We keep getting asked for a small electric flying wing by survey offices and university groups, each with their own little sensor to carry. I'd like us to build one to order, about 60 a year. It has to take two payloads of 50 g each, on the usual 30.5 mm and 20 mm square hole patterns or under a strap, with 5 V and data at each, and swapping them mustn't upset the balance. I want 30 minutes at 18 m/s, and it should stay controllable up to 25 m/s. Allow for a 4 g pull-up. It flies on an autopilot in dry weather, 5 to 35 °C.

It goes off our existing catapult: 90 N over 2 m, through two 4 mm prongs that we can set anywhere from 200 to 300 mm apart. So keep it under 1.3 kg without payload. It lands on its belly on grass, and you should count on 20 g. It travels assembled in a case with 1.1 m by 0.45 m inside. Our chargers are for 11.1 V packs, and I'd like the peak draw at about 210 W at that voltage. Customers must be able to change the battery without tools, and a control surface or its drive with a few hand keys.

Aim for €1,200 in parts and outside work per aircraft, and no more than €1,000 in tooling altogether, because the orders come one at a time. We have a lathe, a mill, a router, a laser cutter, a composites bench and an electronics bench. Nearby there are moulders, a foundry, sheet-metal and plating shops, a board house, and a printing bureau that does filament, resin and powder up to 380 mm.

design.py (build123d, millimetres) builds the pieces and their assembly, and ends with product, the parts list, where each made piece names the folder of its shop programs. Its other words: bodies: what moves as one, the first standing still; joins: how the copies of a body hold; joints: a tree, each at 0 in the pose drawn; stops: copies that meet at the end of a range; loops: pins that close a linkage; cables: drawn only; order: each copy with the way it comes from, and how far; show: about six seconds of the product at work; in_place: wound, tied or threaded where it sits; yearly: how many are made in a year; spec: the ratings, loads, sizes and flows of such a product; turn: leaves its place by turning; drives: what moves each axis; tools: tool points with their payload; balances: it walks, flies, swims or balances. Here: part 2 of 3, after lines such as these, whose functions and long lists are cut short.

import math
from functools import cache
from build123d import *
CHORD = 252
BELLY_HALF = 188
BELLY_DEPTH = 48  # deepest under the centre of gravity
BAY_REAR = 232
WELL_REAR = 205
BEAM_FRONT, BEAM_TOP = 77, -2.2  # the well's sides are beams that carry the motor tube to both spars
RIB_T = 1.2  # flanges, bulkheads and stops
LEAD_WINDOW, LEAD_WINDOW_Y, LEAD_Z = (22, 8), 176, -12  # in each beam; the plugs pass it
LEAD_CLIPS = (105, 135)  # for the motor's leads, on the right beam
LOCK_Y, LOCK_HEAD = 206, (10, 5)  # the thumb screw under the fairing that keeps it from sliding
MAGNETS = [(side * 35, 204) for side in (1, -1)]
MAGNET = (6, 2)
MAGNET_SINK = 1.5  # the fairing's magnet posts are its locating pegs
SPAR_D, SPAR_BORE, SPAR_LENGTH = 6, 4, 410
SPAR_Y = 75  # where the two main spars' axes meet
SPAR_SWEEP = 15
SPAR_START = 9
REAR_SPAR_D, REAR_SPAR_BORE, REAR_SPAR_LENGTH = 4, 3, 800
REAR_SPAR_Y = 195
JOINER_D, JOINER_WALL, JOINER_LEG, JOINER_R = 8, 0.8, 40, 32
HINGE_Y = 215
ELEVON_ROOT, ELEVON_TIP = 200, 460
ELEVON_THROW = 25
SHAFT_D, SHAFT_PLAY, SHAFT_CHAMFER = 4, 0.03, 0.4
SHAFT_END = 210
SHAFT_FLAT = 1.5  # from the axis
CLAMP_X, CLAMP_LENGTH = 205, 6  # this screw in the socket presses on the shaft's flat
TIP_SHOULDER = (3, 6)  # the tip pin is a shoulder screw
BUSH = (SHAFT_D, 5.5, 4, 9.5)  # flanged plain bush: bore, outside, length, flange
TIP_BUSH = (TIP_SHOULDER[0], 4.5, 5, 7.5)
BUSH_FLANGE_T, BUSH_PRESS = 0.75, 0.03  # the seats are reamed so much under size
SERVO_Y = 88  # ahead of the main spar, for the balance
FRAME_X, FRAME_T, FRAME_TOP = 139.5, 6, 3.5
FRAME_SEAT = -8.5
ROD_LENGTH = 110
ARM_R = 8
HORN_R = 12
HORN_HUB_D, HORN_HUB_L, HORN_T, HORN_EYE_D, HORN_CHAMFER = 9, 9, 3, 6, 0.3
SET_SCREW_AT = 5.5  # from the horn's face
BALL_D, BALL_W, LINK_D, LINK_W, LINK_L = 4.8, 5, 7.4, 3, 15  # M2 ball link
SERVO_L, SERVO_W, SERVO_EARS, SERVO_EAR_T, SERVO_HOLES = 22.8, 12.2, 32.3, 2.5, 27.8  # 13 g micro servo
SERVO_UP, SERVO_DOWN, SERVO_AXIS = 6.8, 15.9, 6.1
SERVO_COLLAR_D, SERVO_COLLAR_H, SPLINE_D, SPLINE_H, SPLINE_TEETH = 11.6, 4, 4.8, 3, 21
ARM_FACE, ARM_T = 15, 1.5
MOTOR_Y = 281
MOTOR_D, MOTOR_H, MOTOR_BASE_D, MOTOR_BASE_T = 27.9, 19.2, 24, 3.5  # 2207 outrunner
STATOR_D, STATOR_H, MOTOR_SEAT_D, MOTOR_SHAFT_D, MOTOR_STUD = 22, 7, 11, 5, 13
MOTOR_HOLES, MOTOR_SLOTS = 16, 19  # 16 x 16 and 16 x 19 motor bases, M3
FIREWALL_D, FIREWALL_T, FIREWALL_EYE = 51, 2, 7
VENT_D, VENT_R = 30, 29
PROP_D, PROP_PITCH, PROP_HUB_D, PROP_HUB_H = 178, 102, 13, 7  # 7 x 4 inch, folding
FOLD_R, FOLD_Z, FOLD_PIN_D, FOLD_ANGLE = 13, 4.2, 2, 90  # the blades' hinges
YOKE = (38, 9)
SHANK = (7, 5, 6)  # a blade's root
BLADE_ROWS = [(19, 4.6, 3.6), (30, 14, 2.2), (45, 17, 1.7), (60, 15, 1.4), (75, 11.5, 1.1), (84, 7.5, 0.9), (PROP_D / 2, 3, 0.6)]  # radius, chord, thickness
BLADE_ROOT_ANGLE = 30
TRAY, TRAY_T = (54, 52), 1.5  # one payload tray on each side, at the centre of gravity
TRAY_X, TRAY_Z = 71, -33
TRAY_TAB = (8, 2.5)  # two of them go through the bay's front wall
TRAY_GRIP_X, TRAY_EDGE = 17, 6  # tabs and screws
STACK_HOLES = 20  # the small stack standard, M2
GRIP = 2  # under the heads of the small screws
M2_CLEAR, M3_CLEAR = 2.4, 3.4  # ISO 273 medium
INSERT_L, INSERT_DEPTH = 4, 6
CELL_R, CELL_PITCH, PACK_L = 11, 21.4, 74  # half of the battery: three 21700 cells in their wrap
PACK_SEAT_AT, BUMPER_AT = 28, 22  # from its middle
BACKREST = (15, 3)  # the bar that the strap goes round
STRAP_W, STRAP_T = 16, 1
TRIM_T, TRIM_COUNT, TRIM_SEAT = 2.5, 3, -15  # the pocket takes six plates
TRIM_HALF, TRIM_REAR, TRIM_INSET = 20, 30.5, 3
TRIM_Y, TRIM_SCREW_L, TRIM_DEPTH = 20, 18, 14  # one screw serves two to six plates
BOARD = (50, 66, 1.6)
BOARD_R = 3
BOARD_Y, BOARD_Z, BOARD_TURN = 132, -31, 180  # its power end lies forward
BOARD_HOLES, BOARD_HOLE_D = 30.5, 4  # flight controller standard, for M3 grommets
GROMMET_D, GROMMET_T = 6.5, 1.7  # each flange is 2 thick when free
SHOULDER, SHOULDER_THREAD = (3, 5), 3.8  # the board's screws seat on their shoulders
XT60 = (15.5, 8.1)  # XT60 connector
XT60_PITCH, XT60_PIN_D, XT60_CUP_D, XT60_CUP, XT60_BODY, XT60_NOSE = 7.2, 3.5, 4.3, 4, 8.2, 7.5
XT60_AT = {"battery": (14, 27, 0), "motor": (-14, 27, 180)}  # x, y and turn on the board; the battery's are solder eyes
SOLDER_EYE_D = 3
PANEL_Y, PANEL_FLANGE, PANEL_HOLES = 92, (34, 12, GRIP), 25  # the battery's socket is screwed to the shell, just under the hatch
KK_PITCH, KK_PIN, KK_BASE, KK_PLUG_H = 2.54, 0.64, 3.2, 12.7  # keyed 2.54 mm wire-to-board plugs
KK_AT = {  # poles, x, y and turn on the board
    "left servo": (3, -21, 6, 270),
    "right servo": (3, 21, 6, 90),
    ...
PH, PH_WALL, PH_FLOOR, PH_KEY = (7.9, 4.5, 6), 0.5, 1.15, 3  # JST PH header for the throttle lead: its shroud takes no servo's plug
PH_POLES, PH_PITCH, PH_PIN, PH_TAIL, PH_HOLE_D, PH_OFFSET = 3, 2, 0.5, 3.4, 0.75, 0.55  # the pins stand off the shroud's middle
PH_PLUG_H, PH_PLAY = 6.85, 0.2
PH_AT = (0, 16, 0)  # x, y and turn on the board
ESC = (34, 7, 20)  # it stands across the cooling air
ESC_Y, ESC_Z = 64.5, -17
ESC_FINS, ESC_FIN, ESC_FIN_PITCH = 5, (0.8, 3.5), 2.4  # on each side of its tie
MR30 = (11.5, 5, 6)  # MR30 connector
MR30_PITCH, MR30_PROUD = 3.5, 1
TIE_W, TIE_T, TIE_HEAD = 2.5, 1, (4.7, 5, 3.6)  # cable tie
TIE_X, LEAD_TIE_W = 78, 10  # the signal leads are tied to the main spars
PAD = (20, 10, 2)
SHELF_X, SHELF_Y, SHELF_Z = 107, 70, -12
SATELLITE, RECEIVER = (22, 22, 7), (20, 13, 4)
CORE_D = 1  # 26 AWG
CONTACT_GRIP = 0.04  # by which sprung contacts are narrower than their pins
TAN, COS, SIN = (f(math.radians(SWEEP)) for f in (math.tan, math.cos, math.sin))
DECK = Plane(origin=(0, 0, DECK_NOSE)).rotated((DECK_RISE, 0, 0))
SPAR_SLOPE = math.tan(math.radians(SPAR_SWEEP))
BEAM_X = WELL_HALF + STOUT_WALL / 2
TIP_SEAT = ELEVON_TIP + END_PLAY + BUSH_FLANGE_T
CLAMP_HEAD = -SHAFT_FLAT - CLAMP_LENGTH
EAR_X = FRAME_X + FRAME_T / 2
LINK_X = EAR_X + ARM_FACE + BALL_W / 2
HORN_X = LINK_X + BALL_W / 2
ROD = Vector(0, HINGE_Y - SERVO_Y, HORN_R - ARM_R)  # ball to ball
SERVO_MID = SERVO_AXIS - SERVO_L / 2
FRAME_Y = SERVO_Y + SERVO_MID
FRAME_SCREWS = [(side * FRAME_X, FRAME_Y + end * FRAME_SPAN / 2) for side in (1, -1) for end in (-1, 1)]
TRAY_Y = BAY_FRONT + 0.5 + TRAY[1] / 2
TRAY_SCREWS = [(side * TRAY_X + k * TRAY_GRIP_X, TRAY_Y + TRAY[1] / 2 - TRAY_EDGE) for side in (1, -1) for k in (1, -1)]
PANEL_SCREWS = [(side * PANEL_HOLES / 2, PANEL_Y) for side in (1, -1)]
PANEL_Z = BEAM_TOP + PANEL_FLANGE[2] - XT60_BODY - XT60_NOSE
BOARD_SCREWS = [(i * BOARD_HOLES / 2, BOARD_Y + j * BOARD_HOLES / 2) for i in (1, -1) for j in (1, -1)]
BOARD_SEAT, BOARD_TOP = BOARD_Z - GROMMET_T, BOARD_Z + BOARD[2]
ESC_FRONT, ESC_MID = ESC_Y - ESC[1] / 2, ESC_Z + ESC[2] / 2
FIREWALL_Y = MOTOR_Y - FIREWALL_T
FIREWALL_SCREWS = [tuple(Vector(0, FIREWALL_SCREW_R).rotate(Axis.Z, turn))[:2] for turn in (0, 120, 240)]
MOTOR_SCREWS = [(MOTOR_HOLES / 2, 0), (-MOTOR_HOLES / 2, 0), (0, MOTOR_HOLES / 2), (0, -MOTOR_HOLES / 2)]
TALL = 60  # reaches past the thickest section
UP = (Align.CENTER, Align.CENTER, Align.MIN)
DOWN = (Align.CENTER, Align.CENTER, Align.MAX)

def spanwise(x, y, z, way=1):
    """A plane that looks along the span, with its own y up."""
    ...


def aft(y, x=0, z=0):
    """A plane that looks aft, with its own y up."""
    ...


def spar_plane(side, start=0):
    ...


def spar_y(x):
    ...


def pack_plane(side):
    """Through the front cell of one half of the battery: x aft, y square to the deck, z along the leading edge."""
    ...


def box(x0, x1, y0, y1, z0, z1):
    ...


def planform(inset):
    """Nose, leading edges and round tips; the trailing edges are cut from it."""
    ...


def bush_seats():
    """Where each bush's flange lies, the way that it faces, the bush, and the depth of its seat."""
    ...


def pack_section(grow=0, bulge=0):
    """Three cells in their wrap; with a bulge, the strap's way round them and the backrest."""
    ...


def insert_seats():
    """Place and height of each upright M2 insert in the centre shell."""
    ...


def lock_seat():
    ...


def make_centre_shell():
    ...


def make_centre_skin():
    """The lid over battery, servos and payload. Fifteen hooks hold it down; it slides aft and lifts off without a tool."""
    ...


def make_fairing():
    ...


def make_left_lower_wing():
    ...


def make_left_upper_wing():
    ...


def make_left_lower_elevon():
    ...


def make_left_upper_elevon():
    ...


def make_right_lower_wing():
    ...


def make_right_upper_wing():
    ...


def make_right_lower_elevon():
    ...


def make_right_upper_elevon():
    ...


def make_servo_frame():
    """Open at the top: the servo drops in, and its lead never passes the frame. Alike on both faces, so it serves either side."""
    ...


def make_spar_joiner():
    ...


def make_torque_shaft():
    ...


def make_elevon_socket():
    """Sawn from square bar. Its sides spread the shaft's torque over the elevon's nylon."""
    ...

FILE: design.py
def horn_plan():
    lean = math.asin((HORN_HUB_D - HORN_EYE_D) / 2 / HORN_R)
    hub, eye = (Vector(math.cos(lean), math.sin(lean)) * d / 2 for d in (HORN_HUB_D, HORN_EYE_D))
    with BuildSketch() as plan:
        with BuildLine():
            ThreePointArc((-hub.X, hub.Y), (0, -HORN_HUB_D / 2), hub)
            Line(hub, (eye.X, HORN_R + eye.Y))
            ThreePointArc((eye.X, HORN_R + eye.Y), (0, HORN_R + HORN_EYE_D / 2), (-eye.X, HORN_R + eye.Y))
            Line((-eye.X, HORN_R + eye.Y), (-hub.X, hub.Y))
        make_face()
    return plan.sketch


def make_horn():
    with BuildPart() as horn:
        extrude(horn_plan(), HORN_T)
        Cylinder(HORN_HUB_D / 2, HORN_HUB_L, align=UP)
        Hole(SHAFT_D / 2)
        chamfer(horn.edges().filter_by(GeomType.CIRCLE).filter_by(lambda e: abs(e.radius - SHAFT_D / 2) < 0.01), HORN_CHAMFER)
        with Locations((0, HORN_R)):
            Hole(1)  # M2
        with Locations(Plane((0, 0, SET_SCREW_AT), z_dir=(0, 1, 0))):
            Cylinder(1.25, HORN_HUB_D, align=UP, mode=Mode.SUBTRACT)  # M2.5
    return horn.part


def firewall_plan():
    """The vents let the cooling air out. They are open to the rim, so the motor's leads are laid in without taking their plug off."""
    with BuildSketch() as plan:
        Circle(FIREWALL_D / 2)
        with PolarLocations(VENT_R, 3, -90):
            Circle(VENT_D / 2, mode=Mode.SUBTRACT)
        fillet(plan.vertices(), 1.5)
    return plan.sketch


def make_firewall():
    with BuildPart() as firewall:
        with BuildSketch():
            add(firewall_plan())
            Circle(FIREWALL_EYE / 2, mode=Mode.SUBTRACT)
            with Locations(*FIREWALL_SCREWS):
                Circle(M2_CLEAR / 2, mode=Mode.SUBTRACT)
            with GridLocations(0, MOTOR_HOLES, 1, 2):
                Circle(M3_CLEAR / 2, mode=Mode.SUBTRACT)
            with GridLocations((MOTOR_HOLES + MOTOR_SLOTS) / 2, 0, 2, 1):
                SlotCenterToCenter((MOTOR_SLOTS - MOTOR_HOLES) / 2, M3_CLEAR, mode=Mode.SUBTRACT)
        extrude(amount=FIREWALL_T)
    return firewall.part


def make_tray():
    """Takes a payload on either stack standard, or under a strap. Two tabs hold its front, and two screws its rear."""
    with BuildPart() as tray:
        with BuildSketch():
            RectangleRounded(*TRAY, 3)
            with Locations((0, -TRAY[1] / 2)), GridLocations(2 * TRAY_GRIP_X, 0, 2, 1):
                RectangleRounded(TRAY_TAB[0], 2 * TRAY_TAB[1], 1)
            with Locations((0, TRAY[1] / 2 - TRAY_EDGE)), GridLocations(2 * TRAY_GRIP_X, 0, 2, 1):
                Circle(M2_CLEAR / 2, mode=Mode.SUBTRACT)
            with Locations((0, -TRAY_EDGE / 2)):
                for pitch, d in ((BOARD_HOLES, M3_CLEAR), (STACK_HOLES, M2_CLEAR)):
                    with GridLocations(pitch, pitch, 2, 2):
                        Circle(d / 2, mode=Mode.SUBTRACT)
                with GridLocations(TRAY[0] - 2 * TRAY_EDGE, 0, 2, 1):
                    SlotCenterToCenter(STRAP_W, 2 * STRAP_T, rotation=90, mode=Mode.SUBTRACT)
        extrude(amount=TRAY_T)
    return tray.part


def make_trim_plate():
    """Fits the nose between the battery's halves, so it cannot turn on its screw."""
    rear = TRIM_HALF - TRIM_REAR * TAN
    with BuildPart() as plate:
        with BuildSketch() as plan:
            Polygon((-TRIM_HALF, 0), (TRIM_HALF, 0), (rear, TRIM_REAR), (-rear, TRIM_REAR), align=None)
            add(planform(TRIM_INSET), mode=Mode.INTERSECT)
            fillet([*plan.vertices().group_by(Axis.Y)[-1], *plan.vertices().group_by(Axis.Y)[-2]], 1.5)
            with Locations((0, TRIM_Y)):
                Circle(M3_CLEAR / 2, mode=Mode.SUBTRACT)
        extrude(amount=TRIM_T)
    return plate.part


def make_foam_pad():
    with BuildPart() as pad:
        with BuildSketch():
            RectangleRounded(*PAD[:2], 2)
        extrude(amount=PAD[2])
    return pad.part


def make_flight_controller():
    with BuildPart() as board:
        with BuildSketch():
            RectangleRounded(*BOARD[:2], BOARD_R)
            with GridLocations(BOARD_HOLES, BOARD_HOLES, 2, 2):
                Circle(BOARD_HOLE_D / 2, mode=Mode.SUBTRACT)
            for (x, y, turn), d in ((XT60_AT["battery"], SOLDER_EYE_D), (XT60_AT["motor"], XT60_CUP_D + 0.2)):
                with Locations(Pos(x, y) * Rot(Z=turn)), GridLocations(XT60_PITCH, 0, 2, 1):
                    Circle(d / 2, mode=Mode.SUBTRACT)
            for poles, x, y, turn in KK_AT.values():
                with Locations(Pos(x, y) * Rot(Z=turn)), GridLocations(KK_PITCH, 0, poles, 1):
                    Circle(0.6, mode=Mode.SUBTRACT)
            with Locations(Pos(*PH_AT[:2]) * Rot(Z=PH_AT[2])), GridLocations(PH_PITCH, 0, PH_POLES, 1):
                Circle(PH_HOLE_D / 2, mode=Mode.SUBTRACT)
        extrude(amount=BOARD[2])
    return board.part


# ---------------------------------------------------------------- bought parts


def make_tube(d, bore, length):
    with BuildPart() as tube:
        with BuildSketch():
            Circle(d / 2)
            Circle(bore / 2, mode=Mode.SUBTRACT)
        extrude(amount=length)
    return tube.part


def make_screw(d, length, head_d=0, head_h=0, key=0, button=False):
    """A socket screw; without a head, a set screw or threaded rod."""
    with BuildPart() as screw:
        Cylinder(d / 2, length, align=DOWN)
        chamfer(screw.edges().sort_by(Axis.Z)[0], 0.12 * d)
        if head_d:
            Cylinder(head_d / 2, head_h, align=UP)
            fillet(screw.edges().sort_by(Axis.Z)[-1], head_h * (0.8 if button else 0.1))
        if key:
            with BuildSketch(Plane.XY.offset(head_h)):
                RegularPolygon(key / 2, 6, major_radius=False)
            extrude(amount=-0.4 * d, mode=Mode.SUBTRACT)
    return screw.part


def make_shoulder_screw(d, length):
    with BuildPart() as screw:
        add(make_screw(2, length + SHOULDER_THREAD, 5, 2, 2))
        Cylinder(d / 2, length, align=DOWN)
    return screw.part


def make_thumb_screw():
    with BuildPart() as screw:
        Cylinder(LOCK_HEAD[0] / 2, LOCK_HEAD[1], align=UP)
        chamfer(screw.edges().filter_by(GeomType.CIRCLE), 0.5)
        with PolarLocations(LOCK_HEAD[0] / 2, 24):  # straight knurl
            Box(0.6, 0.6, LOCK_HEAD[1], rotation=(0, 0, 45), align=UP, mode=Mode.SUBTRACT)
        add(make_screw(3, GRIP + INSERT_L))
    return screw.part


def make_insert(m):
    with BuildPart() as insert:
        Cylinder((m + 1) / 2, INSERT_L, align=DOWN)
        Hole(m / 2)
    return insert.part


def make_m2_nut(nylon=False):
    with BuildPart() as nut:
        with BuildSketch():
            RegularPolygon(2, 6, major_radius=False)
        extrude(amount=1.6)
        if nylon:
            Cylinder(1.8, 2.2, align=UP)
        Hole(1)
    return nut.part


def make_propeller_nut():
    with BuildPart() as nut:
        with BuildSketch():
            RegularPolygon(4, 6, major_radius=False)
        extrude(amount=5)
        Cone(12.5, 3.8, 5, align=UP, mode=Mode.INTERSECT)
        Cylinder(5.9, 1, align=UP)
        with Locations((0, 0, 1)):
            Cone(5.9, 3.9, 0.8, align=UP)
        Hole(MOTOR_SHAFT_D / 2)
    return nut.part


def make_pin(d, length, lead):
    with BuildPart() as pin:
        Cylinder(d / 2, length, align=UP)
        chamfer(pin.edges().filter_by(GeomType.CIRCLE), lead)
    return pin.part


def make_bush(shaft, d, length, flange):
    bore = (shaft + 0.04) / 2  # as it stands when pressed in
    with BuildPart() as bush:
        Cylinder(d / 2, length - BUSH_FLANGE_T, align=DOWN)
        chamfer(bush.edges().sort_by(Axis.Z)[0], 0.3)
        Cylinder(flange / 2, BUSH_FLANGE_T, align=UP)
        Hole(bore)
        with Locations((0, 0, BUSH_FLANGE_T)):
            Cone(bore, bore + 0.4, 0.4, align=DOWN, mode=Mode.SUBTRACT)
    return bush.part


def make_link_ball():
    with BuildPart() as ball:
        Sphere(BALL_D / 2)
        Cylinder(1.7, BALL_W)
        Hole(1.05)
    return ball.part


def make_link_socket():
    with BuildPart() as link:
        Cylinder(LINK_D / 2, LINK_W)
        with Locations(Plane.YZ):
            Cone(1.3, 2.2, LINK_L, align=UP)
        with Locations(Plane.YZ.offset(LINK_L)):
            Cylinder(1, LINK_L / 2, align=DOWN, mode=Mode.SUBTRACT)
        Sphere(BALL_D / 2 + 0.03, mode=Mode.SUBTRACT)
    return link.part


def make_servo_case():
    with BuildPart() as case:
        with Locations((SERVO_MID, 0, -SERVO_DOWN)):
            Box(SERVO_L, SERVO_W, SERVO_UP + SERVO_DOWN, align=UP)
        fillet(case.edges().filter_by(Axis.Z), 0.6)
        for z in (3.6, -10.2):  # seams between lid, middle and floor
            with BuildSketch(Plane.XY.offset(z)), Locations((SERVO_MID, 0)):
                Rectangle(SERVO_L + 1, SERVO_W + 1)
                Rectangle(SERVO_L - 0.5, SERVO_W - 0.5, mode=Mode.SUBTRACT)
            extrude(amount=0.25, mode=Mode.SUBTRACT)
        with BuildSketch(), Locations((SERVO_MID, 0)):
            RectangleRounded(SERVO_EARS, SERVO_W, 1)
            with GridLocations(SERVO_HOLES, 0, 2, 1):
                Circle(1.05, mode=Mode.SUBTRACT)
        extrude(amount=SERVO_EAR_T)
        with Locations((0, 0, SERVO_UP)):
            Cylinder(SERVO_COLLAR_D / 2, SERVO_COLLAR_H, align=UP)
            with Locations((-6.6, 0)):
                Cylinder(2.8, SERVO_COLLAR_H, align=UP)
        with Locations((0, 0, SERVO_UP + SERVO_COLLAR_H)):
            Cylinder(SPLINE_D / 2 + 0.05, 2, align=DOWN, mode=Mode.SUBTRACT)
    return case.part


def make_servo_output():
    top = SERVO_UP + SERVO_COLLAR_H + SPLINE_H
    with BuildPart() as output:
        with Locations((0, 0, top)):
            Cylinder(SPLINE_D / 2, SPLINE_H + 2, align=DOWN)
            with PolarLocations(SPLINE_D / 2, SPLINE_TEETH):
                Box(0.5, 0.3, SPLINE_H - 0.4, align=DOWN, mode=Mode.SUBTRACT)
    return output.part


def make_servo_arm():
    low = SERVO_UP + SERVO_COLLAR_H + 0.5
    with BuildPart() as arm:
        with Locations((0, 0, low)):
            Cylinder(SPLINE_D / 2 + 1.2, ARM_FACE - low, align=UP)
        with BuildSketch(Plane.XY.offset(ARM_FACE)):
            SlotCenterPoint((0, ARM_R / 2), (0, ARM_R), 5)
            with Locations((0, ARM_R)):
                Circle(1.05, mode=Mode.SUBTRACT)
        extrude(amount=-ARM_T)
        with Locations((0, 0, low)):
            Cylinder(SPLINE_D / 2, SPLINE_H - 0.5, align=UP, mode=Mode.SUBTRACT)
        with Locations((0, 0, ARM_FACE)):  # its screw
            Cylinder(1.8, 1, align=UP)
    return arm.part


def make_motor_base():
    with BuildPart() as base:
        with BuildSketch():
            Circle(MOTOR_BASE_D / 2)
            with PolarLocations(MOTOR_BASE_D / 2, 4, 45):
                Circle(4, mode=Mode.SUBTRACT)
        extrude(amount=MOTOR_BASE_T)
        Cylinder(4.4, MOTOR_H - 3, align=UP)  # bearing tube
        with Locations(*MOTOR_SCREWS):
            Hole(1.5)
        Hole(2.3)
    return base.part


def make_motor_windings():
    with BuildPart() as stator:
        with Locations((0, 0, (MOTOR_BASE_T + MOTOR_H - 2.6) / 2)):
            Cylinder(STATOR_D / 2, STATOR_H)
            Cylinder(STATOR_D / 2 - 1, MOTOR_H - MOTOR_BASE_T - 3.4)
            Cylinder(4.4, MOTOR_H, mode=Mode.SUBTRACT)
            with PolarLocations(9.2, 12):
                Box(6.6, 0.9, MOTOR_H, mode=Mode.SUBTRACT)
    return stator.part


def make_motor_bell():
    with BuildPart() as bell:
        with BuildSketch(Plane.XY.offset(MOTOR_BASE_T + 0.5)):
            Circle(MOTOR_D / 2)
            Circle(STATOR_D / 2 + 0.25, mode=Mode.SUBTRACT)
        extrude(amount=MOTOR_H - MOTOR_BASE_T - 1.5)
        with BuildSketch(Plane.XY.offset(MOTOR_H - 2.5)):
            Circle(MOTOR_D / 2)
            with PolarLocations(8.5, 6, 30):
                RectangleRounded(4.9, 4.8, 0.9, mode=Mode.SUBTRACT)
        extrude(amount=1.5)
        chamfer(bell.edges().group_by(Axis.Z)[-1].sort_by(SortBy.LENGTH)[-1], 0.6)
        with Locations((0, 0, MOTOR_H)):
            Cylinder(MOTOR_SEAT_D / 2, 2.5, align=DOWN)
            Cylinder(2.2, MOTOR_H - 0.5, align=DOWN)
            Cylinder(MOTOR_SHAFT_D / 2, MOTOR_STUD, align=UP)
        chamfer(bell.edges().group_by(Axis.Z)[-1], 0.5)
    return bell.part


def make_propeller():
    """The yoke with its two pins. A fork's floor stops the open blade, and its inner wall the folded one."""
    with BuildPart() as yoke:
        with BuildSketch():
            RectangleRounded(*YOKE, 1.5)
            Circle(PROP_HUB_D / 2)
        extrude(amount=PROP_HUB_H)
        with Locations((0, 0, FOLD_Z)), PolarLocations(FOLD_R, 2):
            with Locations((-SHANK[2] / 2, 0, -SHANK[2] / 2)):
                Box(YOKE[0], SHANK[1] + 0.2, PROP_HUB_H, align=(Align.MIN, Align.CENTER, Align.MIN), mode=Mode.SUBTRACT)
            Cylinder(FOLD_PIN_D / 2, YOKE[1] + 1, rotation=(90, 0, 0))
        Hole(MOTOR_SHAFT_D / 2 + 0.03)
    return yoke.part

def make_propeller_blade():
    """From its hinge. The turning flings it out; at rest the wind or the ground folds it aft."""
    with BuildPart() as blade:
        for r, chord, thickness in BLADE_ROWS:
            with BuildSketch(Plane.YZ.offset(r - FOLD_R)):
                Ellipse(chord / 2, thickness / 2, rotation=-min(BLADE_ROOT_ANGLE, math.degrees(math.atan(PROP_PITCH / (2 * math.pi * r)))))
        loft()
        add(box(1, SHANK[0], -SHANK[1] / 2, SHANK[1] / 2, -SHANK[2] / 2, SHANK[2] / 2))
        Cylinder(SHANK[2] / 2 - 0.2, SHANK[1], rotation=(90, 0, 0))
        Cylinder(FOLD_PIN_D / 2 + 0.05, SHANK[1], rotation=(90, 0, 0), mode=Mode.SUBTRACT)
    return blade.part


def make_battery():
    """One half of the saddle pack."""
    with BuildPart() as pack:
        extrude(pack_section(), PACK_L / 2, both=True)
        fillet([e for e in pack.edges() if abs(e.center().Z) > 1], 1)
    return pack.part


def make_battery_strap():
    with BuildPart() as strap:
        with BuildSketch():
            add(pack_section(STRAP_T, BACKREST[1]))
            add(pack_section(0, BACKREST[1]), mode=Mode.SUBTRACT)
        extrude(amount=STRAP_W / 2, both=True)
    return strap.part


def make_block(size, edge):
    """A wrapped module."""
    with BuildPart() as block:
        Box(*size, align=UP)
        fillet(block.edges(), edge)
    return block.part


def make_tie(length, height):
    """Drawn shut round a bundle that stands on z = 0; its head lies on the bundle's back."""
    with BuildPart() as tie:
        with BuildSketch(Plane.YZ), Locations((0, height / 2)):
            RectangleRounded(length + 2 * TIE_T, height + 2 * TIE_T, TIE_T)
            Rectangle(length, height, mode=Mode.SUBTRACT)
        extrude(amount=TIE_W / 2, both=True)
        with Locations((0, 0, height)):
            Box(*TIE_HEAD, align=UP)
    return tie.part


def make_lead_tie():
    """Hook and loop, wound round a main spar and its leads. It opens by hand when a servo is changed."""
    width, height = SPAR_D, SPAR_D + 2 * CORE_D
    with BuildPart() as tie:
        with BuildSketch(Plane.YZ), Locations((0, height / 2)):
            RectangleRounded(width + 2 * STRAP_T, height + 2 * STRAP_T, STRAP_T)
            Rectangle(width, height, mode=Mode.SUBTRACT)
        extrude(amount=LEAD_TIE_W / 2, both=True)
    return tie.part


def mr30_mouth():
    """At the speed controller's right end."""
    return Plane(origin=(-ESC[0] / 2 - MR30_PROUD, 0.5, ESC[2] / 2), x_dir=(0, 0, 1), z_dir=(-1, 0, 0))


def make_speed_controller():
    with BuildPart() as esc:
        add(make_block(ESC, 1))
        for side in (1, -1):  # the heat sink's fins stand upright, along the air's way
            with Locations(*[(side * (k + 1) * ESC_FIN_PITCH, (ESC[1] + ESC_FIN[1]) / 2, ESC[2] / 2) for k in range(ESC_FINS)]):
                Box(*ESC_FIN, ESC[2] - 2)
        with Locations(mr30_mouth()):
            Box(*MR30, align=DOWN)
            add(mr30_nose(CONTACT_GRIP), mode=Mode.SUBTRACT)
    return esc.part


def mr30_nose(grip=0):
    with BuildPart() as nose:
        Box(MR30[0] - 1.4, MR30[1] - 1.4 - grip, MR30[2] - 1, align=DOWN)
        chamfer(nose.edges().filter_by(Axis.Z).group_by(Axis.X)[0], 1)
    return nose.part


def make_motor_plug():
    with BuildPart() as plug:
        Box(*MR30, align=UP)
        add(mr30_nose())
    return plug.part


def make_satellite_module():
    with BuildPart() as module:
        Box(*SATELLITE[:2], SATELLITE[2] - 4, align=UP)
        Box(18, 18, SATELLITE[2], align=UP)  # patch antenna
        fillet(module.edges().filter_by(Axis.Z), 1.5)
    return module.part


def make_receiver():
    with BuildPart() as receiver:
        add(make_block(RECEIVER, 0.8))
        with Locations((-RECEIVER[0] / 4, 0, RECEIVER[2])):  # ceramic aerial
            Box(3, 3, 4, align=UP)
    return receiver.part


def xt60_plan(inset):
    with BuildSketch() as plan:
        Rectangle(XT60[0] - 2 * inset, XT60[1] - 2 * inset)
        chamfer(plan.vertices().group_by(Axis.X)[-1], 2.4 - inset / 2)  # the key, at the minus pole
    return plan.sketch


def make_xt60(male):
    """Stands on its back, with its solder cups below z = 0."""
    with BuildPart() as plug:
        extrude(xt60_plan(0), XT60_BODY + XT60_NOSE * male)
        extrude(Pos(Z=XT60_BODY) * xt60_plan(0.9), XT60_NOSE, mode=Mode.SUBTRACT if male else Mode.ADD)
        with GridLocations(XT60_PITCH, 0, 2, 1):
            Cylinder(XT60_CUP_D / 2, XT60_CUP, align=DOWN)
            with Locations((0, 0, XT60_BODY + (0 if male else 0.5))):
                Cylinder((XT60_PIN_D - (0 if male else CONTACT_GRIP)) / 2, XT60_NOSE - 0.5, align=UP, mode=Mode.ADD if male else Mode.SUBTRACT)
    return plug.part


def make_battery_socket():
    with BuildPart() as socket:
        with BuildSketch(Plane.XY.offset(XT60_BODY + XT60_NOSE)):
            RectangleRounded(*PANEL_FLANGE[:2], 3)
            add(xt60_plan(0.5), mode=Mode.SUBTRACT)
            with GridLocations(PANEL_HOLES, 0, 2, 1):
                Circle(M2_CLEAR / 2, mode=Mode.SUBTRACT)
        extrude(amount=-PANEL_FLANGE[2])
        add(make_xt60(True))
    return socket.part


def make_kk_socket(poles):
    with BuildPart() as socket:
        Box(poles * KK_PITCH, 5.8, KK_BASE, align=UP)
        with Locations((0, 2.45)):  # the keying wall
            Box((poles - 1) * KK_PITCH, 0.9, 11.7, align=UP)
        with GridLocations(KK_PITCH, 0, poles, 1), Locations((0, 0, -3.4)):
            Box(KK_PIN, KK_PIN, 14, align=UP)
    return socket.part


def make_kk_plug(poles):
    with BuildPart() as plug:
        Box(poles * KK_PITCH + 0.5, 5.8, KK_PLUG_H, align=UP)
        with Locations((0, 2.5)):
            Box((poles - 1) * KK_PITCH + 0.2, 1, KK_PLUG_H, align=UP, mode=Mode.SUBTRACT)
        with GridLocations(KK_PITCH, 0, poles, 1):
            Box(KK_PIN - CONTACT_GRIP, KK_PIN - CONTACT_GRIP, 8, align=UP, mode=Mode.SUBTRACT)
    return plug.part


def ph_plan(play=0):
    """The room in the shroud, with the keying slot through its near wall."""
    with BuildSketch() as plan:
        with Locations((0, PH_OFFSET)):
            Rectangle(PH[0] - 2 * PH_WALL - play, PH[1] - 2 * PH_WALL - play)
            Rectangle(PH_KEY - play, PH[1] / 2, align=(Align.CENTER, Align.MAX))
    return plan.sketch


def make_throttle_socket():
    with BuildPart() as socket:
        with Locations((0, PH_OFFSET)):
            Box(*PH, align=UP)
        extrude(Pos(Z=PH_FLOOR) * ph_plan(), PH[2], mode=Mode.SUBTRACT)
        with GridLocations(PH_PITCH, 0, PH_POLES, 1), Locations((0, 0, -PH_TAIL)):
            Box(PH_PIN, PH_PIN, PH_TAIL + PH[2] - 1, align=UP)
    return socket.part


def make_throttle_plug():
    with BuildPart() as plug:
        extrude(ph_plan(PH_PLAY), PH_PLUG_H)
        chamfer(plug.edges().group_by(Axis.Z)[0], 0.3)
        with Locations((0, PH_OFFSET, PH_PLUG_H)):  # the rim that it is pulled by
            Box(*PH[:2], 1.5, align=DOWN)
        with GridLocations(PH_PITCH, 0, PH_POLES, 1):
            Box(PH_PIN - CONTACT_GRIP, PH_PIN - CONTACT_GRIP, PH[2] - PH_FLOOR, align=UP, mode=Mode.SUBTRACT)
    return plug.part


def make_grommet():
    with BuildPart() as grommet:
        with Locations((0, 0, -GROMMET_T), (0, 0, BOARD[2])):
            Cylinder(GROMMET_D / 2, GROMMET_T, align=UP)
        fillet(grommet.edges().filter_by(GeomType.CIRCLE), 0.4)
        Cylinder(BOARD_HOLE_D / 2, BOARD[2], align=UP)
        Hole(1.5)
    return grommet.part


# ---------------------------------------------------------------- assembly

SIDES = {"Left": 1, "Right": -1}
AIRFRAME = Pos(0, 0, BELLY_DEPTH)


def at(*place):
    """A point or plane of the airframe, as it lies on its belly."""
    return AIRFRAME * (place[0].location if isinstance(place[0], Plane) else Pos(*place))


def board_place(x, y, z=0):
    """A place on the flight controller's top, in the airframe."""
    return Pos(0, BOARD_Y, BOARD_TOP) * Rot(Z=BOARD_TURN) * Pos(x, y, z)


def on_board(x, y, turn, z=0):
    return AIRFRAME * board_place(x, y, z) * Rot(Z=turn)


def on_rod(side, end):
    """At the servo's ball (0) or the horn's (1), with x along the pushrod."""
    return at(Plane(origin=Vector(side * LINK_X, SERVO_Y, ARM_R) + ROD * end, x_dir=-ROD if end else ROD, z_dir=(side, 0, 0)))


def bumper_plane(side, along):
    """On the inside of the leading edge, ahead of the battery."""
    cell, behind = pack_plane(side).from_local_coords((0, 0, along)), Vector(-side * SIN, COS, 0)
    return Plane(origin=Vector(cell.X, cell.Y, -PAD[1] / 2 - 0.5) - behind * (CELL_R + PAD[2]), x_dir=(COS, side * SIN, 0), z_dir=behind)


def on_deck(x=0, y=0, z=0):
    return at(DECK) * Pos(x, y, z)


if __name__ == "__main__":
    sides = SIDES.values()
    frame, shaft, horn, bush, tip_bush = make_servo_frame(), make_torque_shaft(), make_horn(), make_bush(*BUSH), make_bush(*TIP_BUSH)
    case, output, arm, ball, socket = make_servo_case(), make_servo_output(), make_servo_arm(), make_link_ball(), make_link_socket()
    main_spar, magnet, blade = make_tube(SPAR_D, SPAR_BORE, SPAR_LENGTH), make_pin(*MAGNET, 0.15), make_propeller_blade()
    tray, trim_plate, pad, grommet, insert = make_tray(), make_trim_plate(), make_foam_pad(), make_grommet(), {m: make_insert(m) for m in (2, 3)}
    m2_screw, horn_screw, arm_screw = (make_screw(2, length, 3.8, 2, 1.5) for length in (CLAMP_LENGTH, 8, 10))
    motor_screw, trim_screw = (make_screw(3, length, 5.7, 1.65, 2, button=True) for length in (5, TRIM_SCREW_L))
    set_screw, pushrod, board_screw, tip_pin = make_screw(2.5, 3, key=1.3), make_screw(2, ROD_LENGTH), make_shoulder_screw(*SHOULDER), make_shoulder_screw(*TIP_SHOULDER)
    elevon_socket, link_nut, rod_nut = make_elevon_socket(), make_m2_nut(nylon=True), make_m2_nut()
    pack, strap, male, female = make_battery(), make_battery_strap(), make_xt60(True), make_xt60(False)
    kk_socket, kk_plug = ({poles: make(poles) for poles in (3, 4)} for make in (make_kk_socket, make_kk_plug))
    lead_tie = make_lead_tie()
    mated = Pos(Z=2 * XT60_BODY + XT60_NOSE) * Rot(X=180)
    panel, controller, hub = at(0, PANEL_Y, PANEL_Z) * Rot(Z=BOARD_TURN), at(0, ESC_Y, ESC_Z), at(aft(MOTOR_Y + MOTOR_H))
    joiner_y = SPAR_Y + JOINER_R * (math.hypot(1, SPAR_SLOPE) - 1)

    assembly = Compound(children=[
        AIRFRAME * make_centre_shell(),  # Centre shell-1
        AIRFRAME * make_centre_skin(),  # Centre skin-1
        on_deck() * make_fairing(),  # Fairing-1
        AIRFRAME * make_left_lower_wing(),  # Left lower wing-1
        AIRFRAME * make_right_lower_wing(),  # Right lower wing-1
        AIRFRAME * make_left_upper_wing(),  # Left upper wing-1
        AIRFRAME * make_right_upper_wing(),  # Right upper wing-1
        AIRFRAME * make_left_lower_elevon(),  # Left lower elevon-1
        AIRFRAME * make_right_lower_elevon(),  # Right lower elevon-1
        AIRFRAME * make_left_upper_elevon(),  # Left upper elevon-1
        AIRFRAME * make_right_upper_elevon(),  # Right upper elevon-1
        at(0, joiner_y, 0) * make_spar_joiner(),  # Spar joiner-1
        *[at(spar_plane(s, SPAR_START)) * main_spar for s in sides],  # Main spar
        at(spanwise(-REAR_SPAR_LENGTH / 2, REAR_SPAR_Y, 0)) * make_tube(REAR_SPAR_D, REAR_SPAR_BORE, REAR_SPAR_LENGTH),  # Rear spar-1
        *[at(spanwise(s * x, HINGE_Y, 0, s * way)) * bush for s in sides for x, way, *_ in bush_seats()[:2]],  # Bush
        *[at(spanwise(s * TIP_SEAT, HINGE_Y, 0, -s)) * tip_bush for s in sides],  # Tip bush
        *[at(spanwise(s * (ELEVON_TIP + TIP_SHOULDER[1]), HINGE_Y, 0, s)) * tip_pin for s in sides],  # Tip pin
        *[at(spanwise(s * HORN_X, HINGE_Y, 0, s)) * shaft for s in sides],  # Torque shaft
        *[at(spanwise(s * ELEVON_ROOT, HINGE_Y, 0, s)) * elevon_socket for s in sides],  # Elevon socket
        *[at(s * CLAMP_X, HINGE_Y, CLAMP_HEAD) * Rot(X=180) * m2_screw for s in sides],  # Shaft screw
        *[at(spanwise(s * HORN_X, HINGE_Y, 0, s)) * horn for s in sides],  # Horn
        *[at(s * (HORN_X + SET_SCREW_AT), HINGE_Y, SHAFT_FLAT + 3) * set_screw for s in sides],  # Set screw
        *[at(s * FRAME_X, FRAME_Y, 0) * frame for s in sides],  # Servo frame
        *[at(x, y, FRAME_SEAT + GRIP) * m2_screw for x, y in FRAME_SCREWS],  # Frame screw
        *[at(Plane((s * EAR_X, SERVO_Y, 0), (0, 1, 0), (s, 0, 0))) * case for s in sides],  # Servo case
        *[at(spanwise(s * EAR_X, SERVO_Y, 0, s)) * output for s in sides],  # Servo output
        *[at(spanwise(s * EAR_X, SERVO_Y, 0, s)) * arm for s in sides],  # Servo arm
        *[at(spanwise(s * (EAR_X + SERVO_EAR_T), FRAME_Y + end * SERVO_HOLES / 2, 0, s)) * horn_screw for s in sides for end in (-1, 1)],  # Servo screw
        *[on_rod(s, end) * ball for s in sides for end in (0, 1)],  # Link ball
        *[on_rod(s, end) * socket for s in sides for end in (0, 1)],  # Link socket
        *[on_rod(s, 0) * Pos((ROD.length + ROD_LENGTH) / 2) * Rot(Y=90) * pushrod for s in sides],  # Pushrod
        *[on_rod(s, end) * Pos(LINK_L) * Rot(Y=90) * rod_nut for s in sides for end in (0, 1)],  # Rod nut
        *[at(spanwise(s * HORN_X, SERVO_Y, ARM_R, s)) * arm_screw for s in sides],  # Arm screw
        *[at(spanwise(s * (HORN_X - BALL_W), HINGE_Y, HORN_R, -s)) * horn_screw for s in sides],  # Horn screw
        *[at(spanwise(s * (EAR_X + ARM_FACE - ARM_T), SERVO_Y, ARM_R, -s)) * link_nut for s in sides],  # Link nut
        at(aft(FIREWALL_Y)) * make_firewall(),  # Firewall-1
        *[at(aft(MOTOR_Y, x, z)) * m2_screw for x, z in FIREWALL_SCREWS],  # Firewall screw
        at(aft(MOTOR_Y)) * make_motor_base(),  # Motor base-1
        at(aft(MOTOR_Y)) * make_motor_windings(),  # Motor windings-1
        at(aft(MOTOR_Y)) * make_motor_bell(),  # Motor bell-1
        *[at(aft(FIREWALL_Y, x, z)) * Rot(X=180) * motor_screw for x, z in MOTOR_SCREWS],  # Motor screw
        hub * make_propeller(),  # Propeller-1
        *[hub * Rot(Z=90 + s * 90) * Pos(FOLD_R, 0, FOLD_Z) * blade for s in sides],  # Propeller blade
        hub * Pos(Z=PROP_HUB_H) * make_propeller_nut(),  # Propeller nut-1
        *[at(*place) * insert[2] for place in insert_seats()],  # Small insert
        *[at(aft(FIREWALL_Y, x, z)) * insert[2] for x, z in FIREWALL_SCREWS],  # Small insert
        *[at(spanwise(s * ELEVON_TIP, HINGE_Y, 0, s)) * insert[2] for s in sides],  # Small insert
        at(0, TRIM_Y, TRIM_SEAT) * insert[3],  # Large insert-1
        AIRFRAME * lock_seat() * insert[3],  # Large insert-2
        *[at(s * TRAY_X, TRAY_Y, TRAY_Z) * tray for s in sides],  # Tray
        *[at(x, y, TRAY_Z + TRAY_T) * m2_screw for x, y in TRAY_SCREWS],  # Tray screw
        *[at(0, 0, TRIM_SEAT + k * TRIM_T) * trim_plate for k in range(TRIM_COUNT)],  # Trim plate
        at(0, TRIM_Y, TRIM_SEAT + TRIM_COUNT * TRIM_T) * trim_screw,  # Trim screw-1
        *[at(pack_plane(s)) * pack for s in sides],  # Battery
        *[at(pack_plane(s)) * strap for s in sides],  # Battery strap
        on_board(0, 0, 0, -BOARD[2]) * make_flight_controller(),  # Flight controller-1
        *[at(x, y, BOARD_Z) * grommet for x, y in BOARD_SCREWS],  # Grommet
        *[at(x, y, BOARD_TOP + GROMMET_T) * board_screw for x, y in BOARD_SCREWS],  # Board screw
        panel * make_battery_socket(),  # Battery socket-1
        *[at(x, y, BEAM_TOP + PANEL_FLANGE[2]) * m2_screw for x, y in PANEL_SCREWS],  # Socket screw
        panel * mated * female,  # Battery plug-1
        on_board(*XT60_AT["motor"]) * female,  # Power socket-1
        on_board(*XT60_AT["motor"]) * mated * male,  # Power plug-1
        *[on_board(*place) * kk_socket[3] for poles, *place in KK_AT.values() if poles == 3],  # Servo socket
        *[on_board(*place, KK_BASE) * kk_plug[3] for poles, *place in KK_AT.values() if poles == 3],  # Servo plug
        on_board(*PH_AT) * make_throttle_socket(),  # Throttle socket-1
        on_board(*PH_AT, PH_FLOOR) * make_throttle_plug(),  # Throttle plug-1
        *[on_board(*place) * kk_socket[4] for poles, *place in KK_AT.values() if poles == 4],  # Serial socket
        *[on_board(*KK_AT[name][1:], KK_BASE) * kk_plug[4] for name in ("receiver", "satellite")],  # Serial plug
        controller * make_speed_controller(),  # Speed controller-1
        at(0, ESC_FRONT + ESC[1], ESC_MID) * Rot(X=90) * make_tie(ESC[2], ESC[1] + RIB_T),  # Controller tie-1
        controller * mr30_mouth().location * make_motor_plug(),  # Motor plug-1
        *[at(s * TIE_X, spar_y(TIE_X), -SPAR_D / 2) * Rot(Z=s * SPAR_SWEEP) * lead_tie for s in sides],  # Lead tie
        *[at(s * SHELF_X, SHELF_Y, SHELF_Z) * pad for s in sides],  # Foam pad
        *[at(bumper_plane(s, way * BUMPER_AT)) * pad for s in sides for way in (1, -1)],  # Foam pad
        at(SHELF_X, SHELF_Y, SHELF_Z + PAD[2]) * make_satellite_module(),  # Satellite module-1
        at(-SHELF_X, SHELF_Y, SHELF_Z + PAD[2]) * make_receiver(),  # Receiver-1
        on_deck(0, LOCK_Y) * make_thumb_screw(),  # Skin screw-1
        *[on_deck(x, y, z - MAGNET_SINK) * magnet for z in (-MAGNET[1], 0) for x, y in MAGNETS],  # Magnet
    ])


# ---------------------------------------------------------------- product


def copies(name, *numbers):
    return [f"{name}-{k}" for k in numbers]


def every(name, count):
    return copies(name, *range(1, count + 1))


def point(x, y, z):
    return [x, y, z + BELLY_DEPTH]


def printed(name, colour):
    return {name: {"folder": name.lower().replace(" ", "_"), "material": "PA12", "finish": colour}}


def bought(name, material, finish, grams, **more):
    return {"bought": name, "material": material, "finish": finish, "grams": grams, **more}


def thread(d, pitch, start, end, male=False):
    return {"male": male, "d": d, "pitch": pitch, "from": list(start), "to": list(end)}


def put(pieces, way=(0, 0, 1), travel=TALL):
    return {"put": [pieces] if isinstance(pieces, str) else pieces, "from": list(way), "travel": travel}


def cable(d, colour, *way):
    """A lead through points of the airframe, each with its heading."""
    return {"d": d, "finish": f"{colour} rubber", "through": [["airframe", point(*p), list(heading)] for p, heading in way]}


def ribbon(colours, across_plug, *way, pitch=KK_PITCH):
    """Cores that lie level, side by side. They fan out to the poles of the plug at the end."""
    cores = []
    for k, colour in enumerate(colours):
        place = k - (len(colours) - 1) / 2
        *run, (plug, heading) = way
        points = [(Vector(p) + Vector(toward).cross(Vector(ABOVE)).normalized() * place * CORE_D, toward) for p, toward in run]
        cores.append(cable(CORE_D, colour, *points, (Vector(plug) + Vector(across_plug) * place * pitch, heading)))
    return cores


GREY, ORANGE, BLACK = "#a09ea5 plastic", "#e2603a plastic", "black plastic"  # the sintered pieces are printed white and dyed
SERVO = "hobby servo 13 g with a single arm, metal gears, 5 V, 0.18 N m"
MOTOR = "brushless outrunner motor 2207, 1750 KV, shaft 5"
PROPELLER = "folding pusher propeller 7 x 4 inch, two blades on a yoke, bore 5"
BALL_LINK = "ball link M2, nylon socket with brass ball"
ABOVE, BELOW, AFT, AHEAD, LEFT, RIGHT = (0, 0, 1), (0, 0, -1), (0, 1, 0), (0, -1, 0), (1, 0, 0), (-1, 0, 0)
FLYING_GRAMS = 1000

bodies = {"airframe": ["Centre shell-1"], "propeller": ["Motor bell-1", "Propeller-1", "Propeller nut-1"]}
joints = [{"name": "propeller", "type": "hinge", "on": "airframe", "moves": "propeller", "at": point(0, MOTOR_Y, 0), "axis": [0, 1, 0]}]
drives = [{"joint": "propeller", "by": ["Motor windings-1", "Motor bell-1"], "rated": 0.07, "peak": 0.1, "speed": 6 * 15000, "brake": False}]
joins, loops, stops, wings_on, drives_in, cables = [], [], [], [], [], []
SHELL_INSERTS = every("Small insert", len(insert_seats()) + len(FIREWALL_SCREWS))

for n, (Side, s) in enumerate(SIDES.items(), 1):
    side, out, inward = Side.lower(), (s, 0, 0), (-s, 0, 0)
    lower, upper, lower_elevon, upper_elevon = (f"{Side} {name}-1" for name in ("lower wing", "upper wing", "lower elevon", "upper elevon"))
    (arm_ball, horn_ball), (arm_socket, horn_socket), (arm_nut, horn_nut), (inner_bush, outer_bush) = (copies(name, 2 * n - 1, 2 * n) for name in ("Link ball", "Link socket", "Rod nut", "Bush"))
    elevon_socket, tip_insert = f"Elevon socket-{n}", f"Small insert-{len(SHELL_INSERTS) + n}"
    arm_screw, horn_screw, tip_bush, blade_copy = f"Arm screw-{n}", f"Horn screw-{n}", f"Tip bush-{n}", f"Propeller blade-{n}"
    bodies[f"{side} elevon"] = [lower_elevon, upper_elevon, elevon_socket, tip_insert, f"Torque shaft-{n}", f"Shaft screw-{n}", f"Tip pin-{n}", f"Horn-{n}", f"Set screw-{n}", horn_ball, horn_screw]
    bodies[f"{side} pushrod"] = [f"Pushrod-{n}", arm_socket, horn_socket, arm_nut, horn_nut]
    bodies[f"{side} servo arm"] = [f"Servo output-{n}", f"Servo arm-{n}", arm_ball, arm_screw, f"Link nut-{n}"]
    bodies[f"{side} blade"] = [blade_copy]
    joints += [  # both ends of the pushrod are ball joints, which only turn about x here
        {"name": f"{side} elevon", "type": "hinge", "on": "airframe", "moves": f"{side} elevon", "at": point(s * (ELEVON_ROOT + ELEVON_TIP) / 2, HINGE_Y, 0), "axis": [1, 0, 0], "range": [-ELEVON_THROW, ELEVON_THROW]},
        {"name": f"{side} pushrod", "type": "hinge", "on": f"{side} elevon", "moves": f"{side} pushrod", "at": point(s * LINK_X, HINGE_Y, HORN_R), "axis": [1, 0, 0]},
        {"name": f"{side} servo", "type": "hinge", "on": "airframe", "moves": f"{side} servo arm", "at": point(s * EAR_X, SERVO_Y, 0), "axis": [1, 0, 0]},
        {"name": f"{side} blade", "type": "hinge", "on": "propeller", "moves": f"{side} blade", "at": point(s * FOLD_R, MOTOR_Y + MOTOR_H + FOLD_Z, 0), "axis": [0, 0, s], "range": [0, FOLD_ANGLE], "holds_by": "load"},
    ]
    stops += [{"joint": f"{side} blade", "at": angle, "between": [blade_copy, "Propeller-1"]} for angle in (0, FOLD_ANGLE)]
    loops.append({"between": [f"{side} pushrod", f"{side} servo arm"], "at": point(s * LINK_X, SERVO_Y, ARM_R), "axis": [1, 0, 0]})
    drives.append({"joint": f"{side} elevon", "by": [f"Servo case-{n}", f"Servo output-{n}"], "rated": 0.06 * HORN_R / ARM_R, "peak": 0.18 * HORN_R / ARM_R, "speed": 600 * ARM_R / HORN_R, "brake": False})
    joins += [[lower, "Centre shell-1", "glue"], [upper, lower, "glue"], [upper_elevon, lower_elevon, "glue"], [f"Main spar-{n}", "Spar joiner-1", "glue"]]
    joins += [[spar, shell, "glue"] for spar in (f"Main spar-{n}", "Rear spar-1") for shell in (lower, upper)] + [[f"Main spar-{n}", "Centre shell-1", "glue"]]
    joins += [[sleeve, lower, "press"] for sleeve in (inner_bush, outer_bush, tip_bush)] + [[tip_insert, lower_elevon, "press"], [elevon_socket, lower_elevon, "glue"]]
    joins += [[f"Battery strap-{n}", held, "tie"] for held in (f"Battery-{n}", "Centre shell-1")] + [[f"Lead tie-{n}", f"Main spar-{n}", "tie"]]
    wings_on += [{"group": f"{side} wing", "steps": [{"put": [lower]}, put([inner_bush, tip_bush], inward, 10), put(outer_bush, out, 10)]}, put(f"@{side} wing", out, 20)]
    drives_in += [
        put(upper),
        {"group": f"{side} elevon", "steps": [{"put": [lower_elevon]}, put(elevon_socket, inward, 20), put(tip_insert, out, 10), put(upper_elevon, travel=20)]},
        put(f"@{side} elevon", AFT),
        put(f"Tip pin-{n}", out),
        {"group": f"{side} shaft", "steps": [{"put": [f"Torque shaft-{n}"]}, put(f"Horn-{n}", inward, 15), put(f"Set screw-{n}", travel=10)]},
        {"put": [f"@{side} shaft"], "path": [[-s * (SHAFT_END - BELLY_HALF + 1.5), 0, 0], [0, 0, TALL]]},
        put(f"Shaft screw-{n}", BELOW, 20),
        {"group": f"{side} pushrod", "steps": [
            {"put": [f"Pushrod-{n}"]},
            *[put(pieces, (ROD * way).normalized(), 15) for pieces, way in ((arm_nut, -1), (horn_nut, 1), ([arm_socket, arm_ball], -1), ([horn_socket, horn_ball], 1))],
        ]},
        {"group": f"{side} drive", "steps": [
            {"put": [f"Servo frame-{n}"]},
            put([f"Servo case-{n}", f"Servo output-{n}", f"Servo arm-{n}"], travel=20),
            put(copies("Servo screw", 2 * n - 1, 2 * n), out, 30),
            put(f"@{side} pushrod", out, 20),
            put(arm_screw, out, 20),
            {"put": [f"Link nut-{n}"], "path": [[-s * 4, 0, 0], [0, 0, 20]]},
        ]},
        put(f"@{side} drive"),
        put(copies("Frame screw", 2 * n - 1, 2 * n)),
        put(horn_screw, inward, 20),
    ]

# Output: the speed controller limits the current to 19 A, also on a full battery. The propeller then takes 0.1 N m at 15,000 rpm and pushes with
# up to 7.5 N, for the first seconds of the climb; from then on the autopilot keeps it under 0.07 N m.
# Launch: too heavy for a throw. A catapult pushes in the two sockets of the trailing edge with 90 N, to 17 m/s in 2 m; the motor starts once it is clear.
# Cruise: the blunt trailing edges and the tips' early stall set 16 m/s as the least speed. 18 m/s takes 2.7 N and 110 W, for 38 minutes on 70 of the 93 Wh.
# Balance: 101 to 112 mm behind the nose. Each trim plate moves it 1.1 mm, and the payload lies on it.
# Each elevon swings 25 degrees for 39 of its servo; at 25 m/s the air asks 0.045 N m of it.
# Cooling: air rams in under the fairing's front, down the speed controller's fins (40 K at 4 W), along the well and out past the motor.
# Rails. 11.1 V, 19 A peak: battery - 14 AWG - XT60 on the shell - 14 AWG - shunt on the flight controller - XT60 - 16 AWG - 30 A speed controller - MR30 - three 18 AWG leads - motor.
# 5 V, 3 A: 3 A fuse and converter on the flight controller - three-core leads - both servos (0.8 A each at stall); four-core serial leads - receiver, satellite module;
# a free socket for each payload tray, 0.4 A each: the left with a serial port or trigger, the right with I2C.
# 3.3 V, 0.6 A: regulator on the flight controller, fed from 5 V or USB - processor, inertial sensor, barometer, current amplifier.
# The servos read their own potentiometers. The speed controller commutates without sensors, brakes by shorting the windings so that the blades fold,
# and has a three-core lead for ground, telemetry and throttle, with a PH plug that fits no socket with 5 V. All signal leads are cut to length and crimped into keyed plugs.
# Disarming or a lost link stops the motor; the battery plug under the fairing cuts everything. The battery is taken out to be charged.
# Its protection guards the charge only, and the speed controller stops at 9 V, so the servos stay alive for the landing.
XT60_LENGTH = 2 * XT60_BODY + XT60_NOSE + XT60_CUP
plug_top = {name: board_place(x, y, KK_BASE + KK_PLUG_H).position for name, (_, x, y, _) in KK_AT.items()}


def pack_lead(side, along):
    """Where a lead leaves the rear shoulder of a half of the battery."""
    return pack_plane(side).from_local_coords(Vector(CELL_PITCH, 0, side * along) + Vector(CELL_R, 0).rotate(Axis.Z, 35))


for colour, k in (("red", 1), ("black", -1)):
    x = k * XT60_PITCH / 2
    cables.append(cable(2.8, colour, (pack_lead(1, 4 * k - 17), (-0.9, 0.1, 0.2)), ((0, 54.5 + 2 * k, 6.4), RIGHT), (pack_lead(-1, 4 * k - 17), (-0.9, -0.1, -0.2))))
    cables.append(cable(
        3.2, colour,
        (pack_lead(-1, 14 + 2 * k), (0.1, 1, 0.1)),
        ((-52.5 - 2 * k, 84, 6.5), (0.3, 1, 0)),
        ((-39, 95.5 + 3.5 * k, 5.5), (1, -0.1, -0.1)),
        ((-22.5 + 2.5 * k, 94.5 + 3.5 * k, 13), (1, 0, 2.6)),
        ((x - 10, 92.5 + 1.5 * k, 22), LEFT),
        ((x, PANEL_Y, PANEL_Z + XT60_LENGTH), BELOW),
    ))
    cup, eye = Vector(x, PANEL_Y, BOARD_Z - 1), board_place(XT60_AT["battery"][0] - x, XT60_AT["battery"][1], -BOARD[2]).position
    cables.append(cable(3.2, colour, ((x, PANEL_Y, PANEL_Z - XT60_CUP), BELOW), (cup, BELOW), ((cup + eye) / 2 - Vector(0, 0, 9.6), (eye - cup).normalized()), (eye, ABOVE)))
    pole = board_place(XT60_AT["motor"][0] + x, XT60_AT["motor"][1], XT60_LENGTH).position
    cables.append(cable(
        2.8, colour,
        ((ESC[0] / 2, ESC_Y + 1.5, -11 - 2 * k), (1, 0.2, 0)),
        ((41 + 2.5 * k, 81, -12 - 2 * k), AFT),
        ((39 + k, 98.5 + 1.5 * k, 0), (-0.2, 0.5, 1)),
        ((26 - 2 * k, 103.5 + 2.5 * k, 9.5 + k), (-1, 0.1, 0)),
        (pole, BELOW),
    ))

for colour, k in (("red", -1), ("yellow", 0), ("black", 1)):
    x, z, vent = -BEAM_X - 1.4, LEAD_Z + k * 1.85, VENT_D / 2 - VENT_R - 4.5
    cables.append(cable(
        1.8, colour,
        ((-ESC[0] / 2 - MR30_PROUD - MR30[2], ESC_Y + 0.5, ESC_MID + k * MR30_PITCH), RIGHT),
        ((x - 2, BEAM_FRONT, z + 1), AFT),
        ((x, LEAD_CLIPS[0] - 5, z), AFT),
        ((x, LEAD_WINDOW_Y - 8, z), AFT),
        ((-19, WELL_REAR - 12, z), (0.5, 1, 0)),
        ((1.5 * k - 5, BAY_REAR, 1.5 * k - 16), (0.2, 1, -0.1)),
        ((k * 2, CHORD + 10, vent), AFT),
        ((k * 2, FIREWALL_Y - 2.5, vent), AFT),
        ((k * 2, MOTOR_Y + 2.2, 0.2 - MOTOR_BASE_D / 2), ABOVE),
    ))

x, y, z = board_place(*PH_AT[:2], PH_FLOOR + PH_PLUG_H).position
cables += ribbon(("white", "yellow", "black"), LEFT, ((-14.5, ESC_FRONT + ESC[1], -14), AFT), ((-20, PANEL_Y, -13), AFT), ((-7, y - 9, z + 6), (0.6, 1, 0.3)), ((x, y, z), BELOW), pitch=PH_PITCH)

for Side, s in SIDES.items():
    along_spar = (-s, -SPAR_SLOPE, 0)
    module, half = ("satellite", SATELLITE[1] / 2) if s > 0 else ("receiver", RECEIVER[1] / 2)
    leads = (
        (f"{Side.lower()} servo", ("brown", "red", "orange"), 0, [((s * (EAR_X - SERVO_DOWN + 4), SERVO_Y + SERVO_AXIS, 0), AFT), ((s * 122, 102, 2.5), (-s, 0.3, 0.2)), ((s * 106, spar_y(106), SPAR_D / 2 + 0.6), along_spar)]),
        (module, ("black", "red", "white", "yellow"), 1, [((s * SHELF_X, SHELF_Y + half, SHELF_Z + PAD[2] + 1.5), AFT), ((s * 100, 93, 2), (-0.6 * s, 0.6, 0.6))]),
    )
    for name, colours, layer, start in leads:
        (x, y, z), high = plug_top[name], (SPAR_D + CORE_D) / 2 + layer * CORE_D
        tied = [((s * reach, spar_y(reach), high), along_spar) for reach in (TIE_X + 6, TIE_X - 6)]
        cables += ribbon(colours, (0, s, 0), *start, *tied, ((s * (54 + 5 * layer), 106, high + layer), (-0.5 * s, 1, 0)), ((s * 30, y, 2), (-s, 0.1, -0.1)), ((x, y, z), BELOW))

SOCKETS = ["Power socket-1", *every("Servo socket", 2), "Throttle socket-1", *every("Serial socket", 4)]
SIGNAL_PLUGS = [*every("Servo plug", 2), "Throttle plug-1", *every("Serial plug", 2)]
PLUGS = ["Power plug-1", *SIGNAL_PLUGS]
PADS = every("Foam pad", 6)

# Glue is epoxy, and the foam pads are self-adhesive. Screws in metal threads are set with a low-strength thread locker.
# No glue comes near a hinge, and the shafts are waxed while their sockets' glue sets: an elevon comes off with its tip pin and its shaft screw, and its bushes can then be pushed out.
joins += [[insert, "Centre shell-1", "press"] for insert in SHELL_INSERTS + every("Large insert", 2)]  # knurled, and melted in with a hot tip
joins += [[socket, "Flight controller-1", "solder"] for socket in SOCKETS]
joins += [[plug, socket, "press"] for plug, socket in [*zip(PLUGS, SOCKETS), ("Battery plug-1", "Battery socket-1"), ("Motor plug-1", "Speed controller-1")]]  # held by sprung contacts, and pulled by hand
joins += [[pad, "Centre shell-1", "glue"] for pad in PADS]
joins += [
    ["Spar joiner-1", "Centre shell-1", "glue"], ["Rear spar-1", "Centre shell-1", "glue"],
    ["Controller tie-1", "Speed controller-1", "tie"], ["Controller tie-1", "Centre shell-1", "tie"],  # this tie closes by a ratchet, the straps and the lead ties by hook and loop
    ["Satellite module-1", "Foam pad-1", "glue"], ["Receiver-1", "Foam pad-2", "glue"],
    ["Magnet-1", "Centre skin-1", "glue"], ["Magnet-2", "Centre skin-1", "glue"], ["Magnet-3", "Fairing-1", "glue"], ["Magnet-4", "Fairing-1", "glue"],
    ["Magnet-3", "Magnet-1", "magnet"], ["Magnet-4", "Magnet-2", "magnet"],
]

product = {
    "name": "Flying wing UAV",
    "yearly": 60,
    "pieces": {
        **printed("Centre shell", ORANGE), **printed("Centre skin", GREY), **printed("Fairing", GREY), **printed("Servo frame", BLACK),
        **{k: v for Side in SIDES for layer, colour in (("lower", ORANGE), ("upper", GREY)) for part in ("wing", "elevon") for k, v in printed(f"{Side} {layer} {part}", colour).items()},
        "Spar joiner": {"folder": "spar_joiner", "material": "aluminium 6061-T6", "finish": "anodised aluminium"},
        "Torque shaft": {"folder": "torque_shaft", "material": "aluminium 7075-T6", "finish": "aluminium"},
        "Elevon socket": {"folder": "elevon_socket", "material": "aluminium 6061-T6", "finish": "aluminium"},
        "Horn": {"folder": "horn", "material": "aluminium 7075-T6", "finish": "aluminium"},
        "Firewall": {"folder": "firewall", "material": "phenolic laminate", "finish": "#4a3a28 plastic"},
        "Tray": {"folder": "tray", "material": "plywood", "finish": "plywood"},
        "Trim plate": {"folder": "trim_plate", "material": "mild steel S235", "finish": "zinc steel"},
        "Foam pad": {"folder": "foam_pad", "material": "foam", "finish": "black foam"},
        "Flight controller": {"folder": "flight_controller", "material": "FR4", "finish": "blue plastic"},
        "Main spar": bought(f"pultruded carbon fibre tube {SPAR_D} x {SPAR_BORE} x {SPAR_LENGTH}", "carbon fibre", BLACK, 10),
        "Rear spar": bought(f"pultruded carbon fibre tube {REAR_SPAR_D} x {REAR_SPAR_BORE} x {REAR_SPAR_LENGTH}", "carbon fibre", BLACK, 6.8),
        "Bush": bought("flanged plain bush 4 x 5.5 x 4, flange 9.5, plastic", "filled pa6 with solid lubricant", "dark grey plastic", 0.12),
        "Tip bush": bought("flanged plain bush 3 x 4.5 x 5, flange 7.5, plastic", "filled pa6 with solid lubricant", "dark grey plastic", 0.09),
        "Servo case": bought(SERVO, "pa6, glass-filled", BLACK, 12.7),
        "Servo output": bought(SERVO, "brass", "brass", 0.69),
        "Servo arm": bought(SERVO, "pom", "white plastic", 0.4),
        "Link ball": bought(BALL_LINK, "brass", "brass", 0.4),
        "Link socket": bought(BALL_LINK, "pa6", BLACK, 0.2, threads=[thread(2, 0.4, (LINK_L, 0, 0), (LINK_L / 2, 0, 0))]),
        "Motor base": bought(MOTOR, "aluminium 7075", "black anodised", 4.6, threads=[thread(3, 0.5, (x, y, 0), (x, y, MOTOR_BASE_T)) for x, y in MOTOR_SCREWS]),
        "Motor windings": bought(MOTOR, "copper on silicon steel", "copper", 13.9),
        "Motor bell": bought(MOTOR, "aluminium and steel", "grey anodised", 14.5, threads=[thread(5, 0.8, (0, 0, MOTOR_H), (0, 0, MOTOR_H + MOTOR_STUD), male=True)]),
        "Propeller": bought(PROPELLER, "pa6, glass-filled, with steel pins", "#8d8b92 plastic", 3),
        "Propeller blade": bought(PROPELLER, "pa6, glass-filled", "#8d8b92 plastic", 2),
        "Propeller nut": bought("propeller nut M5 with flange and nylon insert, aluminium", "aluminium 7075", "black anodised", 0.8, threads=[thread(5, 0.8, (0, 0, 0), (0, 0, 5))]),
        "Battery": bought("lithium-ion saddle battery pack 3S2P 21700, 11.1 V 8400 mAh 30 A, in two linked halves, with charge protection, balancer and thermistor", "steel-cased cells in shrink sleeve", "blue plastic", 213),
        "Battery strap": bought("hook-and-loop strap 16 x 180", "nylon webbing", "red plastic", 2, flexible=True),
        "Speed controller": bought("brushless speed controller 30 A, 2S to 4S, with heat sink, current limit, low-voltage cut-off and MR30 socket", "circuit board in shrink sleeve", "red plastic", 15),
        "Satellite module": bought("GNSS module 22 x 22 with patch antenna, 5 V 0.05 A", "ceramic on circuit board", "#b99a72 plastic", 7),
        "Receiver": bought("radio control receiver 2.4 GHz with ceramic aerial, serial, 5 V 0.1 A", "circuit board in shrink sleeve", BLACK, 1.8),
        "Battery socket": bought("XT60 male panel connector with flange, 30 A", "pa6 with brass pins", "yellow plastic", 4),
        "Battery plug": bought("XT60 female connector for leads, 30 A", "pa6 with brass sockets", "yellow plastic", 3.4),
        "Power socket": bought("XT60 female connector for boards, 30 A", "pa6 with brass sockets", "yellow plastic", 3.4),
        "Power plug": bought("XT60 male connector for leads, 30 A", "pa6 with brass pins", "yellow plastic", 3.3),
        "Motor plug": bought("MR30 three-pole plug, 30 A peak", "pa6 with brass pins", "yellow plastic", 1),
        "Servo socket": bought("KK 254 header, 3 pins, 4 A", "pa6 with brass pins", "white plastic", 0.3),
        "Servo plug": bought("KK 254 plug, 3 poles, 4 A", "pa6 with brass contacts", "white plastic", 0.4),
        "Throttle socket": bought("JST PH header B3B-PH-K, 3 pins, 2 A", "pa66 with brass pins", "white plastic", 0.2),
        "Throttle plug": bought("JST PH plug PHR-3, 3 poles, 2 A", "pa66 with phosphor bronze contacts", "white plastic", 0.15),
        "Serial socket": bought("KK 254 header, 4 pins, 4 A", "pa6 with brass pins", "white plastic", 0.4),
        "Serial plug": bought("KK 254 plug, 4 poles, 4 A", "pa6 with brass contacts", "white plastic", 0.5),
        "Grommet": bought("damping grommet M3 for a 4 mm hole, 1.6 mm board", "rubber", "black rubber", 0.12),
        "Controller tie": bought("nylon cable tie 2.5 wide, cut to 70", "pa66", "natural white nylon", 0.3, flexible=True),
        "Lead tie": bought("hook-and-loop tie 10 wide, cut to 45", "nylon webbing", BLACK, 0.3, flexible=True),
        **{name: bought(f"shoulder screw {d} x {length}, M2, stainless", "stainless steel 303", "stainless steel", 0.6, threads=[thread(2, 0.4, (0, 0, -length), (0, 0, -length - SHOULDER_THREAD), male=True)])
           for name, (d, length) in (("Board screw", SHOULDER), ("Tip pin", TIP_SHOULDER))},
